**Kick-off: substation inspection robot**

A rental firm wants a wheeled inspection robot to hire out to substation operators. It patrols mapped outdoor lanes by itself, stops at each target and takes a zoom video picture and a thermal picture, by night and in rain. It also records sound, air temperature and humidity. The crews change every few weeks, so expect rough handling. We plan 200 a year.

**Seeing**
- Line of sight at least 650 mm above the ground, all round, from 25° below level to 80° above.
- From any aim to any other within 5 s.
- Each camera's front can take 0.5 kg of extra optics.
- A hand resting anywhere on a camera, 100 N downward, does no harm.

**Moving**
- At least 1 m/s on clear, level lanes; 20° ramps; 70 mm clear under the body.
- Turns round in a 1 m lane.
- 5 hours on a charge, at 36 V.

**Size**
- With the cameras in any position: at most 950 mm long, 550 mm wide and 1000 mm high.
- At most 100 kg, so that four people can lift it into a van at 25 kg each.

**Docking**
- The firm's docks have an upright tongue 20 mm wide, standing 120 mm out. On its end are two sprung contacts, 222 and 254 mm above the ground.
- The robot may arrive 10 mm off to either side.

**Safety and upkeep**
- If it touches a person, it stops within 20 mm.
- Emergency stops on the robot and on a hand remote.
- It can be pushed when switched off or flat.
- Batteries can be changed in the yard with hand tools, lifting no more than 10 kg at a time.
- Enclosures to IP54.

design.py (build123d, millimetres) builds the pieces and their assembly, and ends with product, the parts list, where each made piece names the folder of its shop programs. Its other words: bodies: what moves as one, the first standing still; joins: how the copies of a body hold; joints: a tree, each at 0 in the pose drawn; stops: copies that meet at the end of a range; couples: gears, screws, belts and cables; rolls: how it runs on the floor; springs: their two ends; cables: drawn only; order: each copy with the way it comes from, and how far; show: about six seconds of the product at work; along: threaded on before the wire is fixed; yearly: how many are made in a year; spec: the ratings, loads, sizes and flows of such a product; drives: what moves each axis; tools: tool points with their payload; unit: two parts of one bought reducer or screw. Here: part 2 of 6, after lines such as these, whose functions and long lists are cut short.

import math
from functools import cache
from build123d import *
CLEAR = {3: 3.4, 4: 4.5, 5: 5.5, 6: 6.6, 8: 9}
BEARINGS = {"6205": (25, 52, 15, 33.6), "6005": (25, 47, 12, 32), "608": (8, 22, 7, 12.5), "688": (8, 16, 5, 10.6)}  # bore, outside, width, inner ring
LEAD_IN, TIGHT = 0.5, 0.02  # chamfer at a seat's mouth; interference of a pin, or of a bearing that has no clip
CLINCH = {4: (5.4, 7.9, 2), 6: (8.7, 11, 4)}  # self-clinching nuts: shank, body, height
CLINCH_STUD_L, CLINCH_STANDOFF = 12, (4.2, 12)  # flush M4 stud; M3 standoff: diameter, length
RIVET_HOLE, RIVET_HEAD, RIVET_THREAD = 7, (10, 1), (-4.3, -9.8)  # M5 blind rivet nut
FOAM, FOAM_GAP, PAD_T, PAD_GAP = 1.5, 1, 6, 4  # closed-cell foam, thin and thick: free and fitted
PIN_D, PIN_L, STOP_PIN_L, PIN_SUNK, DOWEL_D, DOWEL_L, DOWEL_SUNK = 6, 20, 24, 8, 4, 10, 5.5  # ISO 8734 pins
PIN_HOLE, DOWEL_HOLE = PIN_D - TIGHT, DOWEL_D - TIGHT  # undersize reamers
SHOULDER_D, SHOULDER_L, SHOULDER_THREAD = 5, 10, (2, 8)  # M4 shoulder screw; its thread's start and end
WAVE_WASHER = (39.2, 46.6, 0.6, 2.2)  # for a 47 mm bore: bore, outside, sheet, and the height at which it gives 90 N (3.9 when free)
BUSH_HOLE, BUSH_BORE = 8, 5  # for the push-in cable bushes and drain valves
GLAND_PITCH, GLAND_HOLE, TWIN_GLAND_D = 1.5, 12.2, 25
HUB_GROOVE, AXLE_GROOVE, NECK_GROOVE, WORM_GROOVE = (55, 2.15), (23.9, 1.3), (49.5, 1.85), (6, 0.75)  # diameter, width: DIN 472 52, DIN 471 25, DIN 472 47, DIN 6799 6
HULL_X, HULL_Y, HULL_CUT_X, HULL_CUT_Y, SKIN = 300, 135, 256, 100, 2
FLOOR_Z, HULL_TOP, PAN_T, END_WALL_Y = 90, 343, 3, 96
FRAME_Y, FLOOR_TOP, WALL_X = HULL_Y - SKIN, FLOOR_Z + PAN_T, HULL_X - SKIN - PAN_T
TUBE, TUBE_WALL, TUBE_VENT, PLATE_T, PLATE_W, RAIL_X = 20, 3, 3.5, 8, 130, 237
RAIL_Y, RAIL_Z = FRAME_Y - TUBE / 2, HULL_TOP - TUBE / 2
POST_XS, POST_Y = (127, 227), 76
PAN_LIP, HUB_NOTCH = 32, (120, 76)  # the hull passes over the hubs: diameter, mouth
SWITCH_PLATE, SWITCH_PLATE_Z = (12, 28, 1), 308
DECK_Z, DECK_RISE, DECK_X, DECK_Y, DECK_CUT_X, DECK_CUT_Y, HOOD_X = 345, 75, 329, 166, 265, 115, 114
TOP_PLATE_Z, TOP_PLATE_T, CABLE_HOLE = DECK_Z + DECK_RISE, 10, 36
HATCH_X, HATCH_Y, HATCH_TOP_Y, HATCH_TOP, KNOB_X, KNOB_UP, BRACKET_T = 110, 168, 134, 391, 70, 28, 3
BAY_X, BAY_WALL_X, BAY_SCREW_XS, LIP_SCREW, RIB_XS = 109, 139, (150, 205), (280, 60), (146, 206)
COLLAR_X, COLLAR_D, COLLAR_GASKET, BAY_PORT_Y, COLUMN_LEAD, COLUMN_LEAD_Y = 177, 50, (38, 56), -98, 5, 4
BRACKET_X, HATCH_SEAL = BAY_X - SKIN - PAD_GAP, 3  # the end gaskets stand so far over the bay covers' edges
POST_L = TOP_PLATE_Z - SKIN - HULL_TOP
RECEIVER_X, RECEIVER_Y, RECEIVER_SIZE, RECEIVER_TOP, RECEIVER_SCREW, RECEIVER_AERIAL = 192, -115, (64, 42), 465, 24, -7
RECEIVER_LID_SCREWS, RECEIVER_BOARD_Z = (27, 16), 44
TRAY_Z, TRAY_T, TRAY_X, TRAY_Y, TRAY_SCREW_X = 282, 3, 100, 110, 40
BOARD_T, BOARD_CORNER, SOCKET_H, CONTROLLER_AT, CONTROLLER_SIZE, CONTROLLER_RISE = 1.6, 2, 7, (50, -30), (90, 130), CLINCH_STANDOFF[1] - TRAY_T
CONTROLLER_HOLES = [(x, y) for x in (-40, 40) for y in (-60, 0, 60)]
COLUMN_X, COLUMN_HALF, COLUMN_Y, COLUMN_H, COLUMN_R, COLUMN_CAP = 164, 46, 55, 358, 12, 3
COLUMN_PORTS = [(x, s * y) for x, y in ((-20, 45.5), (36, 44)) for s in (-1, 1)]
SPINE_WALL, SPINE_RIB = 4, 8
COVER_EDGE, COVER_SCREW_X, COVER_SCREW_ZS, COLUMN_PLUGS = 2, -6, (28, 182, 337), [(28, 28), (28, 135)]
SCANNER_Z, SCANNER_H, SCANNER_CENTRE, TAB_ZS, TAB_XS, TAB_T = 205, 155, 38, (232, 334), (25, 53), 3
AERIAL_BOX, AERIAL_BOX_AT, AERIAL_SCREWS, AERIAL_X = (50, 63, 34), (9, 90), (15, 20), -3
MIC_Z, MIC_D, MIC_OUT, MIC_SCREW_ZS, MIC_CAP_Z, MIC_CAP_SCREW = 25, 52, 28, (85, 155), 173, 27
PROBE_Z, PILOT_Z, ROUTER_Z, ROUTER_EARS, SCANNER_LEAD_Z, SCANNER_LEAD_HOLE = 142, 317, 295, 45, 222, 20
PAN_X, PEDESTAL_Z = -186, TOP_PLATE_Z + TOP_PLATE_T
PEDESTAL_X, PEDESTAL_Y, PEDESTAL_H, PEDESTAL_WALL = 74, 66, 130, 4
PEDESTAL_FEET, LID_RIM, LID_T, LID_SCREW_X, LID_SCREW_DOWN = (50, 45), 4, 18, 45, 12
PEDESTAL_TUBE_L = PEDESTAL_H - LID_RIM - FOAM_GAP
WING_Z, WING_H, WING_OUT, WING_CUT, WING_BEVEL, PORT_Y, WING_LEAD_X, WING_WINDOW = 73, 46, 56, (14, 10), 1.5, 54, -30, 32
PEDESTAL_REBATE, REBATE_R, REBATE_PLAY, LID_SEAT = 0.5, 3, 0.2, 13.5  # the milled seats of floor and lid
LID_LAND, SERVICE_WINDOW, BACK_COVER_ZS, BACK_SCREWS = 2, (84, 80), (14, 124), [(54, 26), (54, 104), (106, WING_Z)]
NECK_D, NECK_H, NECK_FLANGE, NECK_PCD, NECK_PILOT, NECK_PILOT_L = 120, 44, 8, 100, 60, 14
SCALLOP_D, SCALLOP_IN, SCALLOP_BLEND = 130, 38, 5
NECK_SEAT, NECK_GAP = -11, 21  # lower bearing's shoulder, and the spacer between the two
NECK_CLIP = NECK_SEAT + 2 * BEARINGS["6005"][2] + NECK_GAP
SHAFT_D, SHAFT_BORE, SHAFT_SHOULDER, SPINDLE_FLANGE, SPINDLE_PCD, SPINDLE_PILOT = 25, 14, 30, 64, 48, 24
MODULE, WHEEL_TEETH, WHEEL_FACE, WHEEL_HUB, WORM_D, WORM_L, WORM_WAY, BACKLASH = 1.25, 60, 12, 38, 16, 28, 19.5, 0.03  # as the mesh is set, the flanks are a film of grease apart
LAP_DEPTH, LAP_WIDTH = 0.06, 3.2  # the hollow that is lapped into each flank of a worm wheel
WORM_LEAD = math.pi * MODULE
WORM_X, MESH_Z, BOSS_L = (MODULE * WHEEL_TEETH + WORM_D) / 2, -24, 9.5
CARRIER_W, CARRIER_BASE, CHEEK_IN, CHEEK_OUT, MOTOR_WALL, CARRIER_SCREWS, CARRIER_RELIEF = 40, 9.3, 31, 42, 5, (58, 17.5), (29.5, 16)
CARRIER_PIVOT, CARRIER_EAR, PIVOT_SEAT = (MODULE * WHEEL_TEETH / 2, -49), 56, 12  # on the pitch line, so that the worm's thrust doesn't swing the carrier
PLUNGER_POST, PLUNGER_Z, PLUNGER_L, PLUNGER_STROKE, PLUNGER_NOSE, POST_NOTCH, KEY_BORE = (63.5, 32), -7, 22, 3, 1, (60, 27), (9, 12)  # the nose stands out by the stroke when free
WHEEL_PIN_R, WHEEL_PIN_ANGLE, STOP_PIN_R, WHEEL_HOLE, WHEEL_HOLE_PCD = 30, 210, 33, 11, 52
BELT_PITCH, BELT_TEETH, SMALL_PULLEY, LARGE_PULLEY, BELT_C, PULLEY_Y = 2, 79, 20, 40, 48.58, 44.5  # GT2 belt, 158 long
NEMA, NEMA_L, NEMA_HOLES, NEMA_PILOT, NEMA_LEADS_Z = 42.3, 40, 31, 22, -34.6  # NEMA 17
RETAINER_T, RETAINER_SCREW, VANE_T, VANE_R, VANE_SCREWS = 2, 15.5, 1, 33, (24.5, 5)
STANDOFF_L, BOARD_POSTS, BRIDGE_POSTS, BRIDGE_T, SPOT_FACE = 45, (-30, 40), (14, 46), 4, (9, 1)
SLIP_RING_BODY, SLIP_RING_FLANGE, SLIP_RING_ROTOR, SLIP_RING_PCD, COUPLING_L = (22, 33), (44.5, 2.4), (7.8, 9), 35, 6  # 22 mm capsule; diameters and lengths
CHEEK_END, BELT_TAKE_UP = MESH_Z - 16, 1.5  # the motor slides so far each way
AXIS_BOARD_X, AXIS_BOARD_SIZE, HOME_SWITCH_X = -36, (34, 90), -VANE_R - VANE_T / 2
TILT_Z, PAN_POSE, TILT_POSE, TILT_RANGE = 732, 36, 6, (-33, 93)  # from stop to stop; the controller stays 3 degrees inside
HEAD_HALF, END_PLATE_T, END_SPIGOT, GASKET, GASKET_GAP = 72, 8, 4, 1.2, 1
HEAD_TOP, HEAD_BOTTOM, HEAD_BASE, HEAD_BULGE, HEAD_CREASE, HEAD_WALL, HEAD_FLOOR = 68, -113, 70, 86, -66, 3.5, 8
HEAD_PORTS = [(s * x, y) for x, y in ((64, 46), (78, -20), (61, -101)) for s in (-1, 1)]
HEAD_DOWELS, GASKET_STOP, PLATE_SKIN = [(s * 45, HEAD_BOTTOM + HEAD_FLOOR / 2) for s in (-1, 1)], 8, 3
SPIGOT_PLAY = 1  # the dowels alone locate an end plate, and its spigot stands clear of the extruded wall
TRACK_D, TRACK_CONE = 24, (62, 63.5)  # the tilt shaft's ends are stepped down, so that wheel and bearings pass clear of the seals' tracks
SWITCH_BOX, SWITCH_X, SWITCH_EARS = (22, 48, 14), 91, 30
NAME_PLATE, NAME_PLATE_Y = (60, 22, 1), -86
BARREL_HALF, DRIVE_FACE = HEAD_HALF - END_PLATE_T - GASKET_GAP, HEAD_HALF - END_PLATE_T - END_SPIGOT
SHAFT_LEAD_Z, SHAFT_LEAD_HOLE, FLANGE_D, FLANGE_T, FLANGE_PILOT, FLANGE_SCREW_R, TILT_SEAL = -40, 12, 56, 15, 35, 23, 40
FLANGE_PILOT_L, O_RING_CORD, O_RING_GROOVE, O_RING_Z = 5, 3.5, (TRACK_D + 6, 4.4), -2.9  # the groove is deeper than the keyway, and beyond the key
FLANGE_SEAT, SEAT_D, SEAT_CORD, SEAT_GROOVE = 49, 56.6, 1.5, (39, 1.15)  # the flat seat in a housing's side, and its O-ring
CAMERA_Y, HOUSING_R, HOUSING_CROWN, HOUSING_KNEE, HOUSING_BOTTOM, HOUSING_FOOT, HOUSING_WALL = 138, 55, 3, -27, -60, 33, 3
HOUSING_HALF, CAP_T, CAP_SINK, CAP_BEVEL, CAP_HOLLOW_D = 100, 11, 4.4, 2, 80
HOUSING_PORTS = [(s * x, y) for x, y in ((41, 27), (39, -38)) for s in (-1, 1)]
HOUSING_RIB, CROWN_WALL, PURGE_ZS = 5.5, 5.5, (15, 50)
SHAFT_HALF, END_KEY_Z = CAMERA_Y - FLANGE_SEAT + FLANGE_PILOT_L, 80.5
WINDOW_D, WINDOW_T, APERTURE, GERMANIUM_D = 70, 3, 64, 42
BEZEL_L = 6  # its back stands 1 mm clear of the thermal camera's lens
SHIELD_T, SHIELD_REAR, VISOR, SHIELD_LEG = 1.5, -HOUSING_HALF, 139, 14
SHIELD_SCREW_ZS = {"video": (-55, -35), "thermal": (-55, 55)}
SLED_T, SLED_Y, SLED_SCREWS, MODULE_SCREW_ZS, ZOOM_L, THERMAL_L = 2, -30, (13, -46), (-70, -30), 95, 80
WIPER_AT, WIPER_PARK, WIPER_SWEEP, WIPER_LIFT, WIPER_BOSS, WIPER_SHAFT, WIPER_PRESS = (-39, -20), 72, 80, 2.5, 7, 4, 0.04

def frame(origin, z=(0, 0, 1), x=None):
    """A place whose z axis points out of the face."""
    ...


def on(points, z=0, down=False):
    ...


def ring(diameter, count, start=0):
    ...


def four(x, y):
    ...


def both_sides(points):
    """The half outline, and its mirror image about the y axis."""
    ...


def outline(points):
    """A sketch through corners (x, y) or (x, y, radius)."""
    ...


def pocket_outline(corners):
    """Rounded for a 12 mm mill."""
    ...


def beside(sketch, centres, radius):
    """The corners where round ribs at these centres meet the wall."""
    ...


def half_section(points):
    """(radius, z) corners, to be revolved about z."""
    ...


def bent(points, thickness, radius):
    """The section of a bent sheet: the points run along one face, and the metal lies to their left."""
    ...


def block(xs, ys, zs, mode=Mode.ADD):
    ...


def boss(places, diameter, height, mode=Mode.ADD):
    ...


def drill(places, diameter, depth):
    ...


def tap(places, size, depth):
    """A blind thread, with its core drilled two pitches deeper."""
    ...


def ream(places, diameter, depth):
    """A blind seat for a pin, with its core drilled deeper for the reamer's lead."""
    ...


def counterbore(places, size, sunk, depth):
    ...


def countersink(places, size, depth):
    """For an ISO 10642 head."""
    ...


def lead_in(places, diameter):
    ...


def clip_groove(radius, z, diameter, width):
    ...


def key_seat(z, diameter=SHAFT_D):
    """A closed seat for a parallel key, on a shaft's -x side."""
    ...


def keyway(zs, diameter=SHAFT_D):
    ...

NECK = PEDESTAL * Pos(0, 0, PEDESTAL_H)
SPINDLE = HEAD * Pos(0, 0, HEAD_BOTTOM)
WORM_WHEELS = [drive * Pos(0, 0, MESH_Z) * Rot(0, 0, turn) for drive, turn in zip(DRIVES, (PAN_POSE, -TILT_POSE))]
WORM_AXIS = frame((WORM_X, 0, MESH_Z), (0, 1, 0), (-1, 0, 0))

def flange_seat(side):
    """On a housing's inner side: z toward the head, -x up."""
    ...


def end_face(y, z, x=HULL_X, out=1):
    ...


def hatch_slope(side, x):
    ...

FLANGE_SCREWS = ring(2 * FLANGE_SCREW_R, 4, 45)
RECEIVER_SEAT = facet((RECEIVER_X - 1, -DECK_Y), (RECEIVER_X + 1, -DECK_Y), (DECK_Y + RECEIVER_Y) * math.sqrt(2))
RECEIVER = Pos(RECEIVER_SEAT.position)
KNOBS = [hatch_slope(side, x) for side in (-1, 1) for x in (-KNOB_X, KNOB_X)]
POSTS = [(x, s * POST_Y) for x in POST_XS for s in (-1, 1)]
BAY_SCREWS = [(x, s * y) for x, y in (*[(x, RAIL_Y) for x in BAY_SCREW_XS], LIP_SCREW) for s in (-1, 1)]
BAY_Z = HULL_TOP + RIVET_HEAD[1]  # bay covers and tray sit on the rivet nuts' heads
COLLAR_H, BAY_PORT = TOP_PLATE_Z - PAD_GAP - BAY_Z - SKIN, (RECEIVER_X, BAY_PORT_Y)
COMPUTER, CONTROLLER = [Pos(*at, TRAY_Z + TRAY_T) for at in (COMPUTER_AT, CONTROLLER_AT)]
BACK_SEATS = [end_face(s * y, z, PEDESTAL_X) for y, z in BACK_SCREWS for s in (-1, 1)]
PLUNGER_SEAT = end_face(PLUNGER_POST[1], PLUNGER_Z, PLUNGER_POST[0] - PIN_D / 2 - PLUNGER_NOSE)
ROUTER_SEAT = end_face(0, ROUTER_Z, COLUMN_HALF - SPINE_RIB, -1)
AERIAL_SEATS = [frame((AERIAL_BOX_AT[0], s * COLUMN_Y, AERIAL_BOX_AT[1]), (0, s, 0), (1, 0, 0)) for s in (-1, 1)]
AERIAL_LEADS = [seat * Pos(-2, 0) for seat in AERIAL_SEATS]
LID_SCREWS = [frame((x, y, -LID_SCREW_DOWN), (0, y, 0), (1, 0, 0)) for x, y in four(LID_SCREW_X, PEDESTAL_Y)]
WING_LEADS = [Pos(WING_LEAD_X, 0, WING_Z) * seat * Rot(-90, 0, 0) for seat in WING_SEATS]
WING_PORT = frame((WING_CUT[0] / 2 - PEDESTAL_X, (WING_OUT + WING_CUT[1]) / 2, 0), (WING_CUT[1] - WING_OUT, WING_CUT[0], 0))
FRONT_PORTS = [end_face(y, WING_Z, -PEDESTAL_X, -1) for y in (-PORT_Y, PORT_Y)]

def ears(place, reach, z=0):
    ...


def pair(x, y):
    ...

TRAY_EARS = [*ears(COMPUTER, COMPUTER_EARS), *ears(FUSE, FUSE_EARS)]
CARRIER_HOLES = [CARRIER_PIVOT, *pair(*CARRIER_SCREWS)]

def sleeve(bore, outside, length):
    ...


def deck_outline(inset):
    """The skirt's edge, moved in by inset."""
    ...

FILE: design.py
@cache
def make_hood_roof():
    """TIG-welded into the hood's top"""
    with BuildPart() as roof:
        extrude(deck_outline(DECK_RISE + 1.45), amount=-SKIN)
        drill(on(POSTS), CLEAR[6], SKIN)
        drill(on([(COLLAR_X, 0)]), 70, SKIN)
    return roof.part


@cache
def make_hood_rib():
    """TIG-welded across the hood beside the handles' feet, so that the robot can be lifted by them"""
    reach, top, foot = DECK_Y - SKIN * math.sqrt(2), DECK_RISE - SKIN, 6
    with BuildPart() as rib:
        extrude(outline(both_sides([(50, 26, 60), (reach - 20, foot, 20), (reach - foot, foot), (reach - top + 4, top - 4), (reach - top - 4, top)])), amount=SKIN)
    return rib.part


def post_section():
    """20 x 20 grooved profile."""
    with BuildSketch() as section:
        RectangleRounded(TUBE, TUBE, 1.5)
        Circle(3.4, mode=Mode.SUBTRACT)
        with PolarLocations(TUBE / 2, 4):
            RectangleRounded(7, 6, 1, mode=Mode.SUBTRACT)
    return section.sketch


@cache
def make_post():
    with BuildPart() as post:
        extrude(post_section(), amount=POST_L)
    return post.part


def top_plate():
    end, side = PEDESTAL_X - PAN_X, DECK_Y - DECK_RISE
    half = [(end, PEDESTAL_Y + 8, 5), (end - 21, side, 5), (HOOD_X - 2, side, 3)]
    with BuildPart() as plate:
        extrude(outline([*half, *[(x, -y, r) for x, y, r in reversed(half)]]), amount=TOP_PLATE_T)
        counterbore(on(POSTS, TOP_PLATE_T), 6, 6.5, TOP_PLATE_T)
    return plate.part


@cache
def make_pedestal_plate():
    with BuildPart() as plate:
        add(top_plate())
        drill(on([(x - PAN_X, y) for x, y in four(*PEDESTAL_FEET)], TOP_PLATE_T), 6, TOP_PLATE_T)
        drill(on([(COLLAR_X, 0)], TOP_PLATE_T), CABLE_HOLE, TOP_PLATE_T)
    return plate.part


@cache
def make_column_plate():
    with BuildPart() as plate:
        add(top_plate())
        counterbore(on([(COLUMN_X + x, y) for x, y in COLUMN_PORTS], down=True), 5, 5.5, TOP_PLATE_T)
        drill(on([(COLLAR_X, 0)], TOP_PLATE_T), TWIN_GLAND_D, TOP_PLATE_T)  # M25 x 1.5 for the gland that parts the column from the hull
    return plate.part


def bay_outline(start):
    return outline([(start, -HULL_Y), (HULL_CUT_X, -HULL_Y, 5), (HULL_X, -HULL_CUT_Y, 5), (HULL_X, HULL_CUT_Y, 5), (HULL_CUT_X, HULL_Y, 5), (start, HULL_Y)])


def post_cuts(play):
    with BuildSketch() as cuts, Locations(*POSTS):
        Rectangle(TUBE + play, TUBE + play)
    return cuts.sketch


def hatch_underside(gap, z):
    """(y, z) of the line that lies this far under the hatch: at the height z on the slope, and at the knee."""
    lean = math.atan2(HATCH_Y - HATCH_TOP_Y, HATCH_TOP - DECK_Z)
    return [(HATCH_Y - (at - DECK_Z) * math.tan(lean) - (SKIN + gap) / math.cos(lean), at) for at in (z, HATCH_TOP - SKIN - gap)]


@cache
def make_bay_gasket():
    inner, start, end = FRAME_Y - TUBE, POST_XS[0] + TUBE / 2 + 4, WALL_X + PAN_T - PAN_LIP + 4
    with BuildPart() as gasket:
        extrude(bay_outline(BAY_X + 4), amount=FOAM)
        extrude(outline([(start, -inner, 5), (HULL_CUT_X, -inner, 5), (end, -90, 5), (end, 90, 5), (HULL_CUT_X, inner, 5), (start, inner, 5)]), amount=FOAM, mode=Mode.SUBTRACT)
        extrude(post_cuts(0), amount=FOAM, mode=Mode.SUBTRACT)
        drill(on(BAY_SCREWS, FOAM), RIVET_HEAD[0] + 1, FOAM)
    return gasket.part


@cache
def make_bay_cover():
    """Closes the hull under a hood. Its upturned edge follows the hatch and carries its end gasket, and sealant closes the gaps round the posts"""
    (foot, _), (knee, top) = hatch_underside(HATCH_SEAL, BAY_Z + 6)
    height = top - BAY_Z
    with BuildPart() as cover:
        extrude(Plane.XZ * bent([(BAY_X - SKIN, height), (BAY_X - SKIN, 0), (HULL_X, 0)], SKIN, SKIN), amount=HULL_Y, both=True)
        extrude(bay_outline(BAY_X - 2 * SKIN), amount=6, mode=Mode.INTERSECT)
        extrude(Plane.YZ.offset(BAY_X - SKIN) * outline(both_sides([(foot, 6, 1), (knee, height)])), amount=SKIN)
        extrude(post_cuts(1), amount=SKIN, mode=Mode.SUBTRACT)
        drill(on(BAY_SCREWS, SKIN), CLEAR[5], SKIN)
        drill(on([(COLLAR_X, 0)], SKIN), COLLAR_D - 2 * SKIN, SKIN)
        drill(on([BAY_PORT], SKIN), GLAND_HOLE, SKIN)  # M12: the breather at the head end, the gland of the receiver's lead at the other
    return cover.part


@cache
def make_bay_collar():
    """A closed duct for the leads through the vented room under a hood, TIG-welded all round onto the bay cover"""
    return sleeve(COLLAR_D - 2 * SKIN, COLLAR_D, COLLAR_H)


@cache
def make_collar_gasket():
    """Bonded under a top plate, which presses it onto the collar"""
    return sleeve(*COLLAR_GASKET, PAD_T)


@cache
def make_bay_wall():
    """The black wall behind the posts, TIG-welded onto the bay cover."""
    height = TOP_PLATE_Z - BAY_Z - SKIN - 4
    with BuildPart() as wall:
        extrude(outline(both_sides([(HULL_Y - 3, 0), (HULL_Y - 3, height - 43, 3), (HULL_Y - 46, height, 3)])), amount=SKIN)
    return wall.part


@cache
def make_hatch():
    with BuildPart() as hatch:
        extrude(Plane.YZ * bent(both_sides([(HATCH_Y, DECK_Z), (HATCH_TOP_Y, HATCH_TOP)]), SKIN, SKIN), amount=HATCH_X, both=True)
        drill([at * Pos(0, 0, 1) for at in KNOBS], 7, SKIN + 2)
    return hatch.part


@cache
def make_hatch_end_gasket():
    """Bonded on a bay cover's upturned edge. The hatch presses on its rim, brackets and tray on its face"""
    foot, knee = hatch_underside(-1.5, BAY_Z)
    with BuildPart() as gasket:
        extrude(outline(both_sides([(TRAY_Y - 6, knee[1] - 10, 10), (TRAY_Y - 6, BAY_Z), (*foot, 1), (*knee, 4)])), amount=PAD_T)
    return gasket.part


def foam_strip(length, ys, hole_x, hole):
    with BuildPart() as strip:
        block((-length / 2, length / 2), ys, (0, FOAM))
        drill(on([(-hole_x, 0), (hole_x, 0)], FOAM), hole, FOAM)
    return strip.part


@cache
def make_hatch_side_gasket():
    """Bonded on a bracket, under the star knobs"""
    return foam_strip(2 * (BAY_X - SKIN - PAD_T), (-12, 12), KNOB_X, 7)


@cache
def make_rail_gasket():
    """Covers a top rail and the hull's edge between the bay gaskets"""
    return foam_strip(2 * (BAY_X + 4), (-TUBE / 2, TUBE / 2 + SKIN), TRAY_SCREW_X, RIVET_HEAD[0] + 1)


@cache
def make_hatch_bracket():
    """Takes two of the hatch's star knobs, and closes the gap under its skirt"""
    foot, seat = BAY_Z + TRAY_T, hatch_slope(1, 0) * Pos(0, 0, -SKIN - FOAM_GAP)
    rise = Vector(0, HATCH_TOP_Y - HATCH_Y, HATCH_TOP - DECK_Z).normalized()
    heel, tip = seat.position - rise * ((seat.position.Z - foot) / rise.Z), seat.position + rise * 14
    with BuildPart() as bracket:
        extrude(Plane.YZ * bent([(FRAME_Y - TUBE, foot), (heel.Y, foot), (tip.Y, tip.Z)], BRACKET_T, BRACKET_T), amount=BRACKET_X, both=True)
        drill([seat * Pos(x, 0, 1) for x in (-KNOB_X, KNOB_X)], CLINCH[6][0], 5)
        drill(on([(-TRAY_SCREW_X, RAIL_Y), (TRAY_SCREW_X, RAIL_Y)], foot + BRACKET_T), CLEAR[5], BRACKET_T)
    return bracket.part


@cache
def make_tray():
    """Carries the electronics and holds the batteries down"""
    with BuildPart() as tray:
        extrude(Plane.YZ * bent(both_sides([(-FRAME_Y, BAY_Z), (-TRAY_Y, BAY_Z), (-TRAY_Y, TRAY_Z)]), TRAY_T, TRAY_T), amount=TRAY_X, both=True)
        for side in (-1, 1):
            block((-BRACKET_X, BRACKET_X), (side * (TRAY_Y + 2 * TRAY_T), side * FRAME_Y), (BAY_Z, BAY_Z + TRAY_T))
        drill(on(four(TRAY_SCREW_X, RAIL_Y), BAY_Z + TRAY_T), CLEAR[5], TRAY_T)
        drill(TRAY_EARS, 4, TRAY_T)
        drill([CONTROLLER * at for at in on(CONTROLLER_HOLES)], CLINCH_STANDOFF[0], TRAY_T)
    return tray.part


@cache
def make_battery_pad():
    with BuildPart() as pad:
        with BuildSketch():
            RectangleRounded(90, 20, 3)
        extrude(amount=-PAD_T)
    return pad.part


@cache
def make_receiver_box():
    """Nylon, so that the hand remote's receiver can hear; its origin is on the hood's slope."""
    (length, width), top = RECEIVER_SIZE, RECEIVER_TOP - SKIN - RECEIVER.position.Z
    slope = RECEIVER.inverse() * RECEIVER_SEAT
    with BuildPart() as box:
        with BuildSketch(Plane.XY.offset(top)):
            RectangleRounded(length, width, 2)
        extrude(amount=-top - width)
        with BuildSketch(Plane.XY.offset(top - 4)):
            RectangleRounded(length - 6, width - 6, 1)
        extrude(amount=-top - width, mode=Mode.SUBTRACT)
        boss(on(four(*RECEIVER_LID_SCREWS), top, True), 8, 11)
        drill(on(four(*RECEIVER_LID_SCREWS), top), 2.2, 9)
        feet = [slope * Pos(x, 0) for x in (-RECEIVER_SCREW, RECEIVER_SCREW)]
        boss(feet, 12, 15)
        split(bisect_by=Plane(slope))
        drill([at * Rot(180, 0, 0) for at in feet], 2.7, 13)
        drill(on([(RECEIVER_AERIAL, 0)], top), 20, 4)  # room for a socket on the aerial's nut, which bears on the metal lid
    return box.part


@cache
def make_receiver_lid():
    """The whip's ground plane."""
    with BuildPart() as lid:
        with BuildSketch():
            RectangleRounded(*RECEIVER_SIZE, 2)
        extrude(amount=SKIN)
        drill(on(four(*RECEIVER_LID_SCREWS), SKIN), CLEAR[3], SKIN)
        drill(on([(RECEIVER_AERIAL, 0)], SKIN), 8.4, SKIN)
    return lid.part


# ---- Column
def column_outline():
    with BuildSketch() as sketch:
        RectangleRounded(2 * COLUMN_HALF, 2 * COLUMN_Y, COLUMN_R)
    return sketch.sketch


def spine_section():
    lap, inner, toe = COLUMN_Y - SKIN, COLUMN_Y - 5, COLUMN_PORTS[0][0] - 4
    half = [(COLUMN_HALF, COLUMN_Y, COLUMN_R), (COVER_EDGE + 0.5, COLUMN_Y), (COVER_EDGE + 0.5, lap), (toe, lap), (toe, inner - 3), (-1, inner - 3), (-1, inner), (COLUMN_HALF - SPINE_WALL, inner, 8),
            (COLUMN_HALF - SPINE_WALL, 19, 3), (COLUMN_HALF - SPINE_RIB, 15, 3)]
    with BuildSketch() as section:
        add(outline([*half, *[(p[0], -p[1], *p[2:]) for p in reversed(half)]]))
        with Locations(*COLUMN_PORTS):
            Circle(6)
    return section.sketch


def column_sides(points, y=COLUMN_Y):
    return [frame((x, s * y, z), (0, s, 0), (1, 0, 0)) for s in (-1, 1) for x, z in points]


COVER_SCREWS = [(COVER_SCREW_X, z) for z in COVER_SCREW_ZS]
AERIAL_HOLES = pair(*AERIAL_SCREWS)
MIC_SCREWS = [*[(0, z) for z in MIC_SCREW_ZS], (-MIC_CAP_SCREW, MIC_CAP_Z + 13), (MIC_CAP_SCREW, MIC_CAP_Z + 13)]


@cache
def make_column_spine():
    with BuildPart() as spine:
        extrude(spine_section(), amount=COLUMN_H)
        tap([*on(COLUMN_PORTS, down=True), *on(COLUMN_PORTS, COLUMN_H)], 5, 14)
        drill(column_sides([*COVER_SCREWS, *COLUMN_PLUGS, *[(TAB_XS[0], z) for z in TAB_ZS]]), 4, 8)
        drill([seat * at for seat in AERIAL_SEATS for at in on(AERIAL_HOLES)], 4, 5)
        drill(AERIAL_LEADS, BUSH_HOLE, 5)
        drill([end_face(0, PROBE_Z, COLUMN_HALF)], 12, SPINE_RIB)
        drill([end_face(0, SCANNER_LEAD_Z, COLUMN_HALF)], SCANNER_LEAD_HOLE, SPINE_RIB)
        drill(ears(ROUTER_SEAT, ROUTER_EARS), 4, SPINE_RIB)
    return spine.part


@cache
def make_column_cover():
    with BuildPart() as cover:
        extrude(bent([(COVER_EDGE, COLUMN_Y), (-COLUMN_HALF, COLUMN_Y), (-COLUMN_HALF, -COLUMN_Y), (COVER_EDGE, -COLUMN_Y)], SKIN, COLUMN_R - SKIN), amount=COLUMN_H)
        drill(column_sides(COVER_SCREWS), CLEAR[4], SKIN)
        drill([end_face(y, z, -COLUMN_HALF, -1) for y, z in MIC_SCREWS], CLEAR[4], SKIN)
        drill([end_face(0, sum(MIC_SCREW_ZS) / 2, -COLUMN_HALF, -1)], 10, SKIN)
        drill([end_face(0, PILOT_Z, -COLUMN_HALF, -1)], 8, SKIN)
    return cover.part


@cache
def make_column_cap():
    with BuildPart() as cap:
        extrude(column_outline(), amount=COLUMN_CAP)
        drill(on(COLUMN_PORTS, COLUMN_CAP), CLEAR[5], COLUMN_CAP)
    return cap.part


@cache
def make_scanner_tab():
    with BuildPart() as tab:
        with BuildSketch(), Locations((sum(TAB_XS) / 2, 0)):
            RectangleRounded(TAB_XS[1] - TAB_XS[0] + 14, 46, 2)
        extrude(amount=TAB_T)
        drill(on([(x, 0) for x in TAB_XS], TAB_T), CLEAR[4], TAB_T)
    return tab.part


@cache
def make_aerial_box():
    """The same block serves both sides, so it has a socket in each end."""
    width, height, depth = AERIAL_BOX
    with BuildPart() as box:
        with BuildSketch():
            RectangleRounded(width, height, 2)
        extrude(amount=depth)
        with BuildSketch(), Locations((-7, 0)):
            RectangleRounded(28, height - 12, 5.5)
        extrude(amount=depth - SPINE_WALL, mode=Mode.SUBTRACT)
        counterbore(on(AERIAL_HOLES, depth), 4, 4, depth)
        drill([frame((AERIAL_X, s * height / 2, depth / 2 + 2), (0, s, 0)) for s in (-1, 1)], 8, 8)
    return box.part


@cache
def make_microphone_cap():
    with BuildPart() as cap:
        extrude(outline([(0, -33), (0, 33), (-MIC_OUT - 30, 33, 12), (-MIC_OUT - 30, -33, 12)]), amount=22)
        drill(on([(-MIC_OUT, 0)], down=True), MIC_D + 1, 5)
        tap([end_face(y, 13, 0) for y in (-MIC_CAP_SCREW, MIC_CAP_SCREW)], 4, 10)
    return cap.part


# ---- Pedestal and neck
def pedestal_section():
    with BuildSketch() as section:
        RectangleRounded(2 * PEDESTAL_X, 2 * PEDESTAL_Y, 3)
        add(pedestal_inside(0), mode=Mode.SUBTRACT)
    return section.sketch


def pedestal_inside(play):
    return outline(both_sides([(PEDESTAL_X - PEDESTAL_WALL - play, s * (PEDESTAL_Y - PEDESTAL_WALL - play), 1.5) for s in (-1, 1)]))


def pedestal_seat(play):
    """Milled into both ends of the tube, whatever the extrusion's own size; the lid's is cut after welding."""
    wall = PEDESTAL_WALL - PEDESTAL_REBATE + play
    return outline(both_sides([(PEDESTAL_X - wall, s * (PEDESTAL_Y - wall), REBATE_R) for s in (-1, 1)]))


@cache
def make_pedestal_tube():
    with BuildPart() as tube:
        extrude(pedestal_section(), amount=PEDESTAL_TUBE_L)
        extrude(pedestal_seat(0), amount=PEDESTAL_WALL, mode=Mode.SUBTRACT)
        extrude(Pos(0, 0, PEDESTAL_TUBE_L) * pedestal_seat(0), amount=-LID_SEAT, mode=Mode.SUBTRACT)
        drill(FRONT_PORTS, 12, PEDESTAL_WALL)
        drill(WING_LEADS, WING_WINDOW, PEDESTAL_WALL)  # a finger reaches the wing sonars' plugs
        drill(BACK_SEATS[:4], 4, PEDESTAL_WALL)
        with BuildSketch(Plane(end_face(0, PEDESTAL_H / 2, PEDESTAL_X))):
            RectangleRounded(*SERVICE_WINDOW, 10)
        extrude(amount=-PEDESTAL_WALL, mode=Mode.SUBTRACT)
        countersink([Pos(0, 0, PEDESTAL_H) * at for at in LID_SCREWS], 4, PEDESTAL_WALL)
    return tube.part


@cache
def make_pedestal_cover():
    """Lies on the back of the pedestal and its wings, over the window through which the pan unit's leads are laid clear of its drive."""
    (low, high), side, tip = BACK_COVER_ZS, PEDESTAL_Y - 3, PEDESTAL_Y + WING_OUT - 4
    under, over = WING_Z - WING_H / 2 + WING_BEVEL, WING_Z + WING_H / 2 - WING_BEVEL
    with BuildPart() as cover:
        extrude(outline(both_sides([(side, low, 3), (side, under, 2), (tip, under, 3), (tip, over, 3), (side, over, 2), (side, high, 3)])), amount=SKIN)
        drill(on(both_sides(BACK_SCREWS), SKIN), CLEAR[4], SKIN)
    return cover.part


@cache
def make_lid_gasket():
    with BuildPart() as gasket:
        extrude(pedestal_section(), amount=FOAM)
        extrude(pedestal_inside(-LID_LAND), amount=FOAM, mode=Mode.SUBTRACT)
    return gasket.part


@cache
def make_pedestal_floor():
    with BuildPart() as floor:
        extrude(pedestal_seat(REBATE_PLAY), amount=PEDESTAL_WALL)
        drill(on(four(*PEDESTAL_FEET), PEDESTAL_WALL), CLEAR[6], PEDESTAL_WALL)
        drill(on([(-COLLAR_X - PAN_X, 0)], PEDESTAL_WALL), CABLE_HOLE + 4, PEDESTAL_WALL)
    return floor.part


@cache
def make_sensor_wing():
    """TIG-welded to the pedestal's side and ground flush."""
    with BuildPart() as wing:
        plan = [(-PEDESTAL_X, 0), (PEDESTAL_X, 0), (PEDESTAL_X, WING_OUT, 4), (WING_CUT[0] - PEDESTAL_X, WING_OUT, 4), (-PEDESTAL_X, WING_CUT[1], 4)]
        extrude(outline(plan), amount=WING_H / 2, both=True)
        chamfer(wing.edges().filter_by(Axis.Z, reverse=True), WING_BEVEL)
        with BuildSketch(Plane.XZ), Locations((7, 0)):
            RectangleRounded(2 * PEDESTAL_X - 22, WING_H - 8, 9)
        extrude(amount=PEDESTAL_WALL - WING_OUT, mode=Mode.SUBTRACT)
        drill([WING_PORT], 12, 18)
        drill([end_face(BACK_SCREWS[2][0] - PEDESTAL_Y, 0, PEDESTAL_X)], 4, PEDESTAL_WALL)
    return wing.part


LID_POCKETS = [[(x, s * y) for x, y in ((-36, 9), (-65, 9), (-65, 47), (-36, 47))] for s in (-1, 1)]


@cache
def make_pedestal_lid():
    with BuildPart() as lid:
        with BuildSketch():
            RectangleRounded(2 * PEDESTAL_X, 2 * PEDESTAL_Y, 3)
        extrude(amount=-LID_RIM)
        extrude(pedestal_inside(-LID_LAND), amount=-LID_RIM - FOAM_GAP)  # this land stands on the tube, inside the gasket
        extrude(pedestal_seat(REBATE_PLAY), amount=-LID_T)
        for pocket in LID_POCKETS:
            extrude(Pos(0, 0, -LID_T) * pocket_outline(pocket), amount=LID_T - LID_RIM, mode=Mode.SUBTRACT)
        drill([Location()], NECK_PILOT, LID_T)
        lead_in([Location()], NECK_PILOT)
        drill(on(ring(NECK_PCD, 4)), 8, LID_T)
        tap(on(CARRIER_HOLES, -LID_T, True), 4, SHOULDER_THREAD[1] + 1.1)
        ream(on([PLUNGER_POST], -LID_T, True), PIN_HOLE, PIN_SUNK)
        drill(on(pair(*BRIDGE_POSTS), -LID_T, True), *SPOT_FACE)  # these lift the slip ring's flange clear of the board
        tap([*on(pair(*BOARD_POSTS), -LID_T, True), *on(pair(*BRIDGE_POSTS), SPOT_FACE[1] - LID_T, True)], 3, 7)
        tap([at * Pos(0, 0, PEDESTAL_REBATE - PEDESTAL_WALL - REBATE_PLAY) for at in LID_SCREWS], 4, 10)
    return lid.part


SCALLOPS = ring(2 * SCALLOP_IN + SCALLOP_D, 4)


@cache
def make_neck():
    seat, pilot, c = BEARINGS["6005"][1] / 2, NECK_PILOT / 2 - 0.02, LEAD_IN
    with BuildPart() as scallop:
        boss([Location()], SCALLOP_D, NECK_H)
        fillet(scallop.edges().group_by(Axis.Z)[0], SCALLOP_BLEND)
    with BuildPart() as neck:
        outside = [(pilot - c, -NECK_PILOT_L), (pilot, c - NECK_PILOT_L), (pilot, 0), (NECK_D / 2, 0), (NECK_D / 2, NECK_H - 1), (NECK_D / 2 - 1, NECK_H)]
        groove = clip_groove(seat, NECK_CLIP, *NECK_GROOVE)[::-1]
        revolve(half_section([*outside, (seat + c, NECK_H), (seat, NECK_H - c), *groove, (seat, NECK_SEAT), (20.5, NECK_SEAT), (20.5, -NECK_PILOT_L)]), Axis.Z)
        with Locations((0, 0, NECK_FLANGE)), PolarLocations(SCALLOPS[0][0], 4):
            add(scallop.part, mode=Mode.SUBTRACT)  # scallops for the bolts, which leave four flared ribs
        drill(on(ring(NECK_PCD, 4), NECK_FLANGE), CLEAR[8], NECK_FLANGE)
    return neck.part


@cache
def make_neck_spacer():
    return sleeve(41, BEARINGS["6005"][1] - 0.2, NECK_GAP)


@cache
def make_spindle_spacer():
    """Takes the lock nut's force from inner ring to inner ring; faced together with the neck spacer."""
    return sleeve(SHAFT_D + 0.1, 31, NECK_GAP)

@cache
def make_pan_sleeve():
    return sleeve(SHAFT_D + 0.1, 31, LID_T + NECK_SEAT + BOSS_L)


SPINDLE_SHOULDER = NECK.position.Z + NECK_CLIP - SPINDLE.position.Z
SPINDLE_NUT = WORM_WHEELS[0].position.Z - WHEEL_FACE / 2 - SPINDLE.position.Z
SPINDLE_END, NUT_PITCH, THREAD_RELIEF = SPINDLE_NUT - 9, 1.5, (22.5, 3)
WHEEL_KEY_Z = 4.5  # above the wheel's mid-plane
PAN_KEY_Z = SPINDLE_NUT + WHEEL_FACE / 2 + WHEEL_KEY_Z


@cache
def make_pan_spindle():
    r, c, land = SHAFT_D / 2, LEAD_IN, SHAFT_SHOULDER / 2
    pilot = SPINDLE_PILOT / 2 - 0.02
    with BuildPart() as spindle:
        thread = [(r - 1, SPINDLE_END), (r, SPINDLE_END + 1), *clip_groove(r, SPINDLE_NUT - 1, *THREAD_RELIEF)]  # M25 x 1.5
        flange = [(land, -12), (SPINDLE_FLANGE / 2, -12), (SPINDLE_FLANGE / 2, 0), (pilot, 0), (pilot, 4 - c), (pilot - c, 4)]
        bore = [(SHAFT_BORE / 2 + c, 4), (SHAFT_BORE / 2, 4 - c), (SHAFT_BORE / 2, SPINDLE_END + c), (SHAFT_BORE / 2 + c, SPINDLE_END)]
        revolve(half_section([*thread, (r, SPINDLE_SHOULDER), (land - 0.7, SPINDLE_SHOULDER), (land, SPINDLE_SHOULDER + 2), *flange, *bore]), Axis.Z)
        key_seat(PAN_KEY_Z)
        counterbore(on(ring(SPINDLE_PCD, 4, 45), -12, True), 5, 5.5, 12)
    return spindle.part


SLIP_RING_HOLES = ring(SLIP_RING_PCD, 3)


@cache
def make_slip_ring_bridge():
    x, y = BRIDGE_POSTS
    with BuildPart() as bridge:
        extrude(outline([(-16, -26, 4), (x - 6, -y - 6, 4), (x + 9, -y - 6, 4), (x + 9, y + 6, 4), (x - 6, y + 6, 4), (-16, 26, 4)]), amount=-BRIDGE_T)
        drill([Location()], SLIP_RING_BODY[0] + 1, BRIDGE_T)
        drill(on(SLIP_RING_HOLES), 4, BRIDGE_T)
        drill(on(pair(x, y)), CLEAR[3], BRIDGE_T)
    return bridge.part


# ---- Worm drive
WORM_TIP, WORM_ROOT, WORM_BODY, WORM_JOURNAL = WORM_D / 2 + MODULE, WORM_D / 2 - 1.25 * MODULE, 5.5, BEARINGS["608"][0]
WORM_SHOULDERS = (-CHEEK_IN - 2, CHEEK_OUT - BEARINGS["608"][2])
WORM_ENDS = (WORM_SHOULDERS[0] - 6, PULLEY_Y + 15.5)
WORM_FLAT, WORM_FLAT_ZS = 3.5, (PULLEY_Y, PULLEY_Y + 8)


def worm_gap(radius):
    """The width of the thread's groove."""
    return WORM_LEAD / 2 + BACKLASH + 2 * (radius - WORM_D / 2) * math.tan(math.radians(20))


def worm_blank():
    r, c, (near, far), (start, end) = WORM_JOURNAL / 2, LEAD_IN, WORM_SHOULDERS, WORM_ENDS
    with BuildPart() as blank:
        clip = clip_groove(r, CHEEK_OUT, *WORM_GROOVE)
        body = [(WORM_BODY, near), (WORM_BODY, -WORM_L / 2), (WORM_TIP - 2, -WORM_L / 2), (WORM_TIP, 2 - WORM_L / 2), (WORM_TIP, WORM_L / 2 - 2), (WORM_TIP - 2, WORM_L / 2), (WORM_BODY, WORM_L / 2), (WORM_BODY, far)]
        revolve(half_section([(0, start), (r - c, start), (r, start + c), (r, near), *body, (r, far), *clip, (r, end - c), (r - c, end), (0, end)]), Axis.Z)
    return blank.part


@cache
def make_worm():
    """One start, right hand; a groove faces +x at z = 0. The flanks are polished after hardening, and run in grease."""
    top = WORM_TIP + 0.3
    with BuildPart() as turn:
        groove = half_section([(WORM_ROOT, -worm_gap(WORM_ROOT) / 2), (top, -worm_gap(top) / 2), (top, worm_gap(top) / 2), (WORM_ROOT, worm_gap(WORM_ROOT) / 2)])
        sweep(groove, Edge.make_helix(WORM_LEAD, WORM_LEAD, WORM_D / 2), is_frenet=True)
    with BuildPart() as worm:
        add(worm_blank())
        for k in range(-4, 4):
            add(Pos(0, 0, k * WORM_LEAD) * turn.part, mode=Mode.SUBTRACT)
        block((WORM_FLAT, 5), (-4, 4), WORM_FLAT_ZS, Mode.SUBTRACT)  # flat for the pulley's set screw
    return worm.part


def tooth_gap(z):
    """The section, at this height, of the gap on +x between involute teeth of 20 degrees. Beside the lapped hollow the teeth keep their stock."""
    pitch, stock = MODULE * WHEEL_TEETH / 2, LAP_DEPTH * min(1, (2 * z / LAP_WIDTH) ** 2)
    base = pitch * math.cos(math.radians(20))

    def flank(radius, side):
        involute = lambda r: math.tan(math.acos(base / r)) - math.acos(base / r)
        angle = (z * MODULE / WORM_D + side * (WORM_LEAD / 4 - stock)) / pitch + side * (involute(radius) - involute(pitch))
        return radius * math.cos(angle), radius * math.sin(angle)

    left, right = [[flank(pitch + k * MODULE, side) for k in (-1.25, 0, 1.2)] for side in (-1, 1)]
    with BuildSketch(Plane.XY.offset(z)) as gap:
        with BuildLine():
            ThreePointArc(*left)
            Line(left[-1], right[-1])
            ThreePointArc(*reversed(right))
            Line(right[0], left[0])
        make_face()
    return gap.sketch


def worm_wheel_blank():
    r, c, half, hub = SHAFT_D / 2 + 0.01, LEAD_IN, WHEEL_FACE / 2, -MESH_Z - BOSS_L
    tip = MODULE * (WHEEL_TEETH / 2 + 1)
    return [(r + c, -half), (tip, -half), (tip, half), (WHEEL_HUB / 2, half), (WHEEL_HUB / 2, hub - c), (WHEEL_HUB / 2 - c, hub), (r + c, hub), (r, hub - c), (r, c - half)]


VANE_HOLES, WHEEL_PIN = pair(-VANE_SCREWS[0], VANE_SCREWS[1]), ring(2 * WHEEL_PIN_R, 1, WHEEL_PIN_ANGLE)
PINS_APART = math.degrees(math.acos((WHEEL_PIN_R**2 + STOP_PIN_R**2 - PIN_D**2) / (2 * WHEEL_PIN_R * STOP_PIN_R)))  # when they touch
STOP_PINS = [ring(2 * STOP_PIN_R, 1, WHEEL_PIN_ANGLE - limit - math.copysign(PINS_APART, limit))[0] for limit in TILT_RANGE]


@cache
def make_worm_wheel():
    """Each flank is lapped hollow to the worm, which then bears along a line: 380 MPa with 8 N m on one tooth, 180 in work."""
    # Helical teeth at the worm's lead angle, with that hollow in place of a full throat
    edge, end = LAP_WIDTH / 2, WHEEL_FACE / 2 + 0.5
    with BuildPart() as gap:
        for low, high in ((-end, -edge), (-edge, edge), (edge, end)):
            loft([tooth_gap(z) for z in (low, (low + high) / 2, high)])
    with BuildPart() as wheel:
        revolve(half_section(worm_wheel_blank()), Axis.Z)
        with PolarLocations(0, WHEEL_TEETH, 180 / WHEEL_TEETH):
            add(gap.part, mode=Mode.SUBTRACT)
        keyway((-WHEEL_FACE, -MESH_Z))
        drill(on(VANE_HOLES, WHEEL_FACE / 2), 3, WHEEL_FACE)
        drill(on(WHEEL_PIN, WHEEL_FACE / 2), PIN_HOLE, WHEEL_FACE)
        drill(on(ring(WHEEL_HOLE_PCD, 9, WHEEL_PIN_ANGLE)[1:-1], WHEEL_FACE / 2), WHEEL_HOLE, WHEEL_FACE)
    return wheel.part


def carrier_section():
    leg_end, leg_in = MESH_Z - BELT_C - 22, CHEEK_OUT - MOTOR_WALL
    return outline([(-CARRIER_EAR, 0), (-CARRIER_EAR, -CARRIER_BASE), (-CHEEK_OUT, -CARRIER_BASE, 8.5),
                    (-CHEEK_OUT, CHEEK_END, 3), (-CHEEK_IN, CHEEK_END, 3), (-CHEEK_IN, -CARRIER_BASE, 8.5), (CHEEK_IN, -CARRIER_BASE, 8.5), (CHEEK_IN, CHEEK_END, 3),
                    (leg_in, CHEEK_END - 6, 10), (leg_in, leg_end), (CHEEK_OUT, leg_end), (CHEEK_OUT, 0)])


@cache
def make_worm_carrier():
    """To set the mesh it swings on the shoulder screw in its ear, and the plunger lays the worm against the wheel's high spot. Two screws, at 2 N m,
    then clamp it: they hold 32 N m about the pivot, where the flanks push with 3.8. It is set so again at service. The motor's slots tighten the belt."""
    face = WORM_AXIS * Pos(0, 0, CHEEK_OUT)
    with BuildPart() as carrier:
        extrude(Plane.YZ.offset(WORM_X - CARRIER_W / 2) * carrier_section(), amount=CARRIER_W)
        block((0, CARRIER_RELIEF[0]), (-CARRIER_RELIEF[1], CARRIER_RELIEF[1]), (-CARRIER_BASE, 0), Mode.SUBTRACT)  # clears the end plate's boss
        drill(on(pair(*CARRIER_SCREWS)), CLEAR[5], CARRIER_BASE)
        drill(on([CARRIER_PIVOT]), SHOULDER_D, CARRIER_BASE)
        boss(on([CARRIER_PIVOT], -CARRIER_BASE, True), PIVOT_SEAT, 10, Mode.SUBTRACT)
        block((POST_NOTCH[0], WORM_X + CARRIER_W / 2), (POST_NOTCH[1], CHEEK_OUT - MOTOR_WALL), (MESH_Z - BELT_C, 0), Mode.SUBTRACT)
        drill([PLUNGER_SEAT], 8, CARRIER_W)
        drill([end_face(PLUNGER_POST[1], PLUNGER_Z, WORM_X - CARRIER_W / 2, -1)], *KEY_BORE)  # a key screws the plunger forward from behind
        drill([face], BEARINGS["688"][1] - TIGHT / 2, 2 * CHEEK_OUT + 1)
        drill([face], WORM_WAY, CHEEK_OUT - CHEEK_IN + 1)
        drill([face], BEARINGS["608"][1], BEARINGS["608"][2])
        lead_in([face], BEARINGS["608"][1])
        drill([face * Pos(x, 0) for x in (-RETAINER_SCREW, RETAINER_SCREW)], 3, CHEEK_OUT - CHEEK_IN)
        with BuildSketch(Plane(face * Pos(0, -BELT_C))):
            SlotCenterToCenter(2 * BELT_TAKE_UP, NEMA_PILOT + 0.4, 90)
            with Locations(*four(NEMA_HOLES / 2, NEMA_HOLES / 2)):
                SlotCenterToCenter(2 * BELT_TAKE_UP, CLEAR[3], 90)
        extrude(amount=-MOTOR_WALL, mode=Mode.SUBTRACT)
    return carrier.part


@cache
def make_bearing_retainer():
    with BuildPart() as retainer:
        with BuildSketch():
            RectangleRounded(CARRIER_W, 26, 6)
        extrude(amount=RETAINER_T)
        drill(on([(0, 0)], RETAINER_T), WORM_WAY, RETAINER_T)
        drill(on([(-RETAINER_SCREW, 0), (RETAINER_SCREW, 0)], RETAINER_T), CLEAR[3], RETAINER_T)
    return retainer.part


@cache
def make_home_vane():
    with BuildPart() as vane:
        extrude(Plane.XZ * bent([(-20, 0), (-VANE_R - VANE_T, 0), (-VANE_R - VANE_T, -11)], VANE_T, VANE_T), amount=9.5, both=True)
        extrude(outline([(-19, -9.5), (-19, 9.5), (-29, 9.5), (-30.5, 3), (-40, 3), (-40, -3), (-30.5, -3), (-29, -9.5)]), amount=20, both=True, mode=Mode.INTERSECT)
        drill(on(VANE_HOLES), CLEAR[3], VANE_T)
    return vane.part


def circuit_board(size, holes):
    with BuildPart() as board:
        with BuildSketch():
            RectangleRounded(*size, BOARD_CORNER)
        extrude(amount=BOARD_T)
        drill(on(holes, BOARD_T), 3.2, BOARD_T)
    return board.part


AXIS_BOARD_HOLES = pair(BOARD_POSTS[0] - AXIS_BOARD_X, BOARD_POSTS[1])


@cache
def make_axis_board():
    return circuit_board(AXIS_BOARD_SIZE, AXIS_BOARD_HOLES)


@cache
def make_controller_board():
    return circuit_board(CONTROLLER_SIZE, CONTROLLER_HOLES)


# ---- Head
def head_outline():
    return outline(both_sides([(HEAD_BASE - 5, HEAD_BOTTOM), (HEAD_BASE, HEAD_BOTTOM + 9), (HEAD_BASE, HEAD_CREASE, 7), (HEAD_BULGE, -38, 60), (HEAD_BULGE, HEAD_TOP, 58)]))


def head_room(play):
    """The barrel's inside, between its screw ribs."""
    wall = HEAD_WALL + play
    with BuildSketch() as room:
        add(outline(both_sides([(HEAD_BASE - wall, HEAD_BOTTOM + HEAD_FLOOR + play), (HEAD_BASE - wall, HEAD_CREASE + 0.27 * wall, 7 + wall), (HEAD_BULGE - wall, -38 + 0.27 * wall, 60 - wall), (HEAD_BULGE - wall, HEAD_TOP - wall, 58 - wall)])))
        with Locations(*HEAD_PORTS):
            Circle(7 + play, mode=Mode.SUBTRACT)
        fillet(beside(room, HEAD_PORTS, 7 + play), 2 - play)
    return room.sketch


def barrel_section():
    """The screw ribs are extruded solid and tapped blind, so that no water follows a screw."""
    with BuildSketch() as section:
        add(head_outline())
        add(head_room(0), mode=Mode.SUBTRACT)
    return section.sketch


@cache
def make_head_barrel():
    foot = frame((0, HEAD_BOTTOM, 0), (0, -1, 0), (1, 0, 0))
    with BuildPart() as barrel:
        extrude(barrel_section(), amount=BARREL_HALF, both=True)
        tap([*on(HEAD_PORTS, BARREL_HALF), *on(HEAD_PORTS, -BARREL_HALF, True)], 4, 13)
        ream([*on(HEAD_DOWELS, BARREL_HALF), *on(HEAD_DOWELS, -BARREL_HALF, True)], DOWEL_HOLE, DOWEL_SUNK)
        drill([foot], SPINDLE_PILOT, HEAD_FLOOR)
        drill([foot * at for at in on(ring(SPINDLE_PCD, 4, 45))], 5, HEAD_FLOOR)
    return barrel.part


@cache
def make_head_gasket():
    """It holds a steel ring at each screw, on which the end plate is drawn down hard."""
    with BuildPart() as gasket:
        extrude(barrel_section(), amount=GASKET)
        drill(on(HEAD_PORTS, GASKET), GASKET_STOP, GASKET)
        drill(on(HEAD_DOWELS, GASKET), DOWEL_D, GASKET)
    return gasket.part


def blank_plate(length, width, thickness):
    with BuildPart() as plate:
        with BuildSketch():
            RectangleRounded(length, width, 1.5)
        extrude(amount=thickness)
    return plate.part


@cache
def make_name_plate():
    return blank_plate(*NAME_PLATE)


@cache
def make_switch_plate():
    return blank_plate(*SWITCH_PLATE)


PLATE_POCKETS = [
    both_sides([(30, 31), (48, 52), (30, 60)]), both_sides([(34, -31), (34, -51)]), both_sides([(23, -66), (23, -101)]), [(45, -26), (68, -30), (72, -44), (61, -64), (45, -64)],
    *[[(s * x, y) for x, y in corners] for s in (-1, 1) for corners in ([(39, -21), (39, 20), (64, 35), (77, 12), (77, -6), (64, -21)], [(37, -71), (62, -71), (62, -91), (37, -96)])],
]


@cache
def make_end_plate():
    """Seal and bearing seats are bored from inside, and it is pocketed down to ribs; z = 0 is the outer face."""
    inner = DRIVE_FACE - HEAD_HALF
    mouth = on([(0, 0)], inner - BOSS_L, True)
    drive = lambda points: on([(y, -x) for x, y in points], inner, True)
    with BuildPart() as plate:
        extrude(head_outline(), amount=-END_PLATE_T)
        extrude(head_room(SPIGOT_PLAY), amount=inner)
        for pocket in PLATE_POCKETS:
            extrude(Pos(0, 0, inner) * pocket_outline(pocket), amount=-inner - PLATE_SKIN, mode=Mode.SUBTRACT)
        boss(on([(0, 0)], inner - BOSS_L), FLANGE_D, BOSS_L)
        drill(mouth, *BEARINGS["6005"][1:3])
        lead_in(mouth, BEARINGS["6005"][1])
        drill(mouth, TILT_SEAL, BOSS_L - inner - 2)
        drill(mouth, TRACK_D + 2, BOSS_L - inner)
        countersink(on(HEAD_PORTS), 4, END_PLATE_T)
        ream(on(HEAD_DOWELS, -END_PLATE_T, True), DOWEL_D + TIGHT, DOWEL_L - DOWEL_SUNK - 0.5)
        tap(drive([*CARRIER_HOLES, *pair(SWITCH_X, SWITCH_EARS)]), 4, SHOULDER_THREAD[1] + 1.1)
        tap(drive(pair(*BOARD_POSTS)), 3, 7)
        ream(drive([PLUNGER_POST, *STOP_PINS]), PIN_HOLE, PIN_SUNK)
    return plate.part


TILT_KEYS = [(DRIVE_FACE + MESH_Z + WHEEL_KEY_Z, SHAFT_D), (-END_KEY_Z, TRACK_D), (END_KEY_Z, TRACK_D)]


@cache
def make_tilt_shaft():
    r, c, bore = SHAFT_D / 2, LEAD_IN, SHAFT_BORE / 2
    idle, wheel = BOSS_L + WAVE_WASHER[3] - DRIVE_FACE, DRIVE_FACE + MESH_Z - WHEEL_FACE / 2
    with BuildPart() as shaft:
        end = [(r, TRACK_CONE[0]), (TRACK_D / 2, TRACK_CONE[1]), (TRACK_D / 2, SHAFT_HALF - 1.2), (TRACK_D / 2 - 0.7, SHAFT_HALF)]
        outside = [*[(radius, -z) for radius, z in reversed(end)], (r, idle), (SHAFT_SHOULDER / 2, idle), (SHAFT_SHOULDER / 2, wheel), (r, wheel), *end]
        revolve(half_section([*outside, (bore + c, SHAFT_HALF), (bore, SHAFT_HALF - c), (bore, c - SHAFT_HALF), (bore + c, -SHAFT_HALF)]), Axis.Z)
        for z, diameter in TILT_KEYS:
            key_seat(z, diameter)
        drill([frame((SHAFT_SHOULDER / 2, 0, SHAFT_LEAD_Z), (1, 0, 0))], SHAFT_LEAD_HOLE, SHAFT_SHOULDER / 2)  # the camera leads come out here
    return shaft.part


@cache
def make_tilt_flange():
    r, c, pilot, end = TRACK_D / 2 + 0.01, LEAD_IN, FLANGE_PILOT / 2 - 0.03, -FLANGE_PILOT_L
    with BuildPart() as flange:
        outside = [(r, end), (pilot - c, end), (pilot, end + c), (pilot, 0), (FLANGE_D / 2, 0), (FLANGE_D / 2, FLANGE_T - c), (FLANGE_D / 2 - c, FLANGE_T)]
        revolve(half_section([*outside, (r + c, FLANGE_T), (r, FLANGE_T - c), *clip_groove(r, O_RING_Z, *O_RING_GROOVE)[::-1]]), Axis.Z)
        keyway((end, FLANGE_T), TRACK_D)
        countersink(on(FLANGE_SCREWS, FLANGE_T), 4, FLANGE_T)
        drill([frame((-FLANGE_D / 2, 0, FLANGE_T / 2), (-1, 0, 0))], 4, FLANGE_D / 2 - r)
    return flange.part


# ---- Camera housings
def housing_outline(inset=0):
    r, mitre = HOUSING_R - inset, 0.3 * inset
    with BuildSketch() as sketch:
        with BuildLine():
            Polyline(*both_sides([(r, HOUSING_CROWN), (r, HOUSING_KNEE + mitre), (HOUSING_FOOT - 0.53 * inset, HOUSING_BOTTOM + inset)]))
            ThreePointArc((-r, HOUSING_CROWN), (0, HOUSING_CROWN + r), (r, HOUSING_CROWN))
        make_face()
        fillet([v for v in sketch.vertices() if v.Y < 0], 4)
    return Sketch([f if f.normal_at().Z > 0 else -f for f in sketch.faces()])


def housing_section(side=0):
    """The extrusion has solid screw ribs, and a thick land under the crown and on this side, for the tilt flange. The gasket, side 0, has no lands."""
    with BuildSketch() as room:
        add(housing_outline(HOUSING_WALL))
        if side:
            with Locations((side * (FLANGE_SEAT - FLANGE_PILOT_L - HOUSING_R), HOUSING_CROWN - CROWN_WALL - HOUSING_R)):
                Rectangle(2 * HOUSING_R, 4 * HOUSING_R, mode=Mode.INTERSECT)
        with Locations(*HOUSING_PORTS):
            Circle(HOUSING_RIB, mode=Mode.SUBTRACT)
        fillet(beside(room, HOUSING_PORTS, HOUSING_RIB), 1.5)
    with BuildSketch() as section:
        add(housing_outline())
        add(room.sketch, mode=Mode.SUBTRACT)
    return section.sketch


def crown(z, lift=0):
    return frame((0, HOUSING_CROWN + HOUSING_R + lift, z), (0, 1, 0), (1, 0, 0))


PURGE_PORTS = [frame((0, HOUSING_BOTTOM, z), (0, -1, 0), (1, 0, 0)) for z in PURGE_ZS]  # for dry gas, once the housing is shut


def housing(side, kind):
    """Both are cut from one extrusion, and lie end for end."""
    seat = flange_seat(side)
    with BuildPart() as tube:
        extrude(housing_section(side), amount=HOUSING_HALF, both=True)
        tap([*on(HOUSING_PORTS, HOUSING_HALF), *on(HOUSING_PORTS, -HOUSING_HALF, True)], 4, 12)
        boss([seat], SEAT_D, HOUSING_R - FLANGE_SEAT, Mode.SUBTRACT)
        drill([seat], *SEAT_GROOVE)
        drill([seat], FLANGE_PILOT, FLANGE_PILOT_L)
        drill([seat * at for at in on(FLANGE_SCREWS)], 4, FLANGE_PILOT_L)
        drill([crown(z) for z in SHIELD_SCREW_ZS[kind]], 4, CROWN_WALL)
        drill(PURGE_PORTS, 3, HOUSING_WALL)
        if kind == "video":
            drill([crown(0)], BUSH_HOLE, CROWN_WALL)  # the lamp's lead
    return tube.part


@cache
def make_video_housing():
    return housing(1, "video")


@cache
def make_thermal_housing():
    return housing(-1, "thermal")


@cache
def make_housing_gasket():
    with BuildPart() as gasket:
        extrude(housing_section(), amount=GASKET)
        drill(on(HOUSING_PORTS, GASKET), CLEAR[4], GASKET)
    return gasket.part


def housing_cap(proud=0):
    with BuildPart() as cap:
        extrude(housing_outline(-proud), amount=CAP_T)
        counterbore(on(HOUSING_PORTS, CAP_T), 4, CAP_SINK, CAP_T)
    return cap.part


@cache
def make_rear_cap():
    """Its rim stands proud of the housing, flush with the sun shield."""
    with BuildPart() as cap:
        add(housing_cap(SHIELD_T))
        chamfer(cap.faces().sort_by(Axis.Z)[-1].outer_wire().edges(), CAP_BEVEL)
        drill(on([(0, 0)], down=True), CAP_HOLLOW_D, CAP_T - 4)
    return cap.part


SLED_HOLES = [(-SLED_SCREWS[0], SLED_SCREWS[1]), SLED_SCREWS]


@cache
def make_thermal_front():
    with BuildPart() as cap:
        add(housing_cap())
        drill(on([(0, 0)], CAP_T), APERTURE, CAP_T)
        drill(on([(0, 0)], CAP_T), WINDOW_D + 0.2, WINDOW_T)
        tap(on(SLED_HOLES, down=True), 3, 7)
    return cap.part


@cache
def make_video_front():
    with BuildPart() as cap:
        add(make_thermal_front())
        drill(on([WIPER_AT], CAP_T), 10, CAP_T)  # M10 x 1 for the wiper motor's nose
    return cap.part


@cache
def make_thermal_bezel():
    r, window = WINDOW_D / 2, GERMANIUM_D / 2 + 0.1
    with BuildPart() as bezel:
        revolve(half_section([(window - 2, -BEZEL_L), (APERTURE / 2 - 0.2, -BEZEL_L), (APERTURE / 2 - 0.2, -WINDOW_T), (r, -WINDOW_T), (r, 0), (window + 1, 0), (window, -1), (window, -4), (window - 2, -4)]), Axis.Z)
    return bezel.part
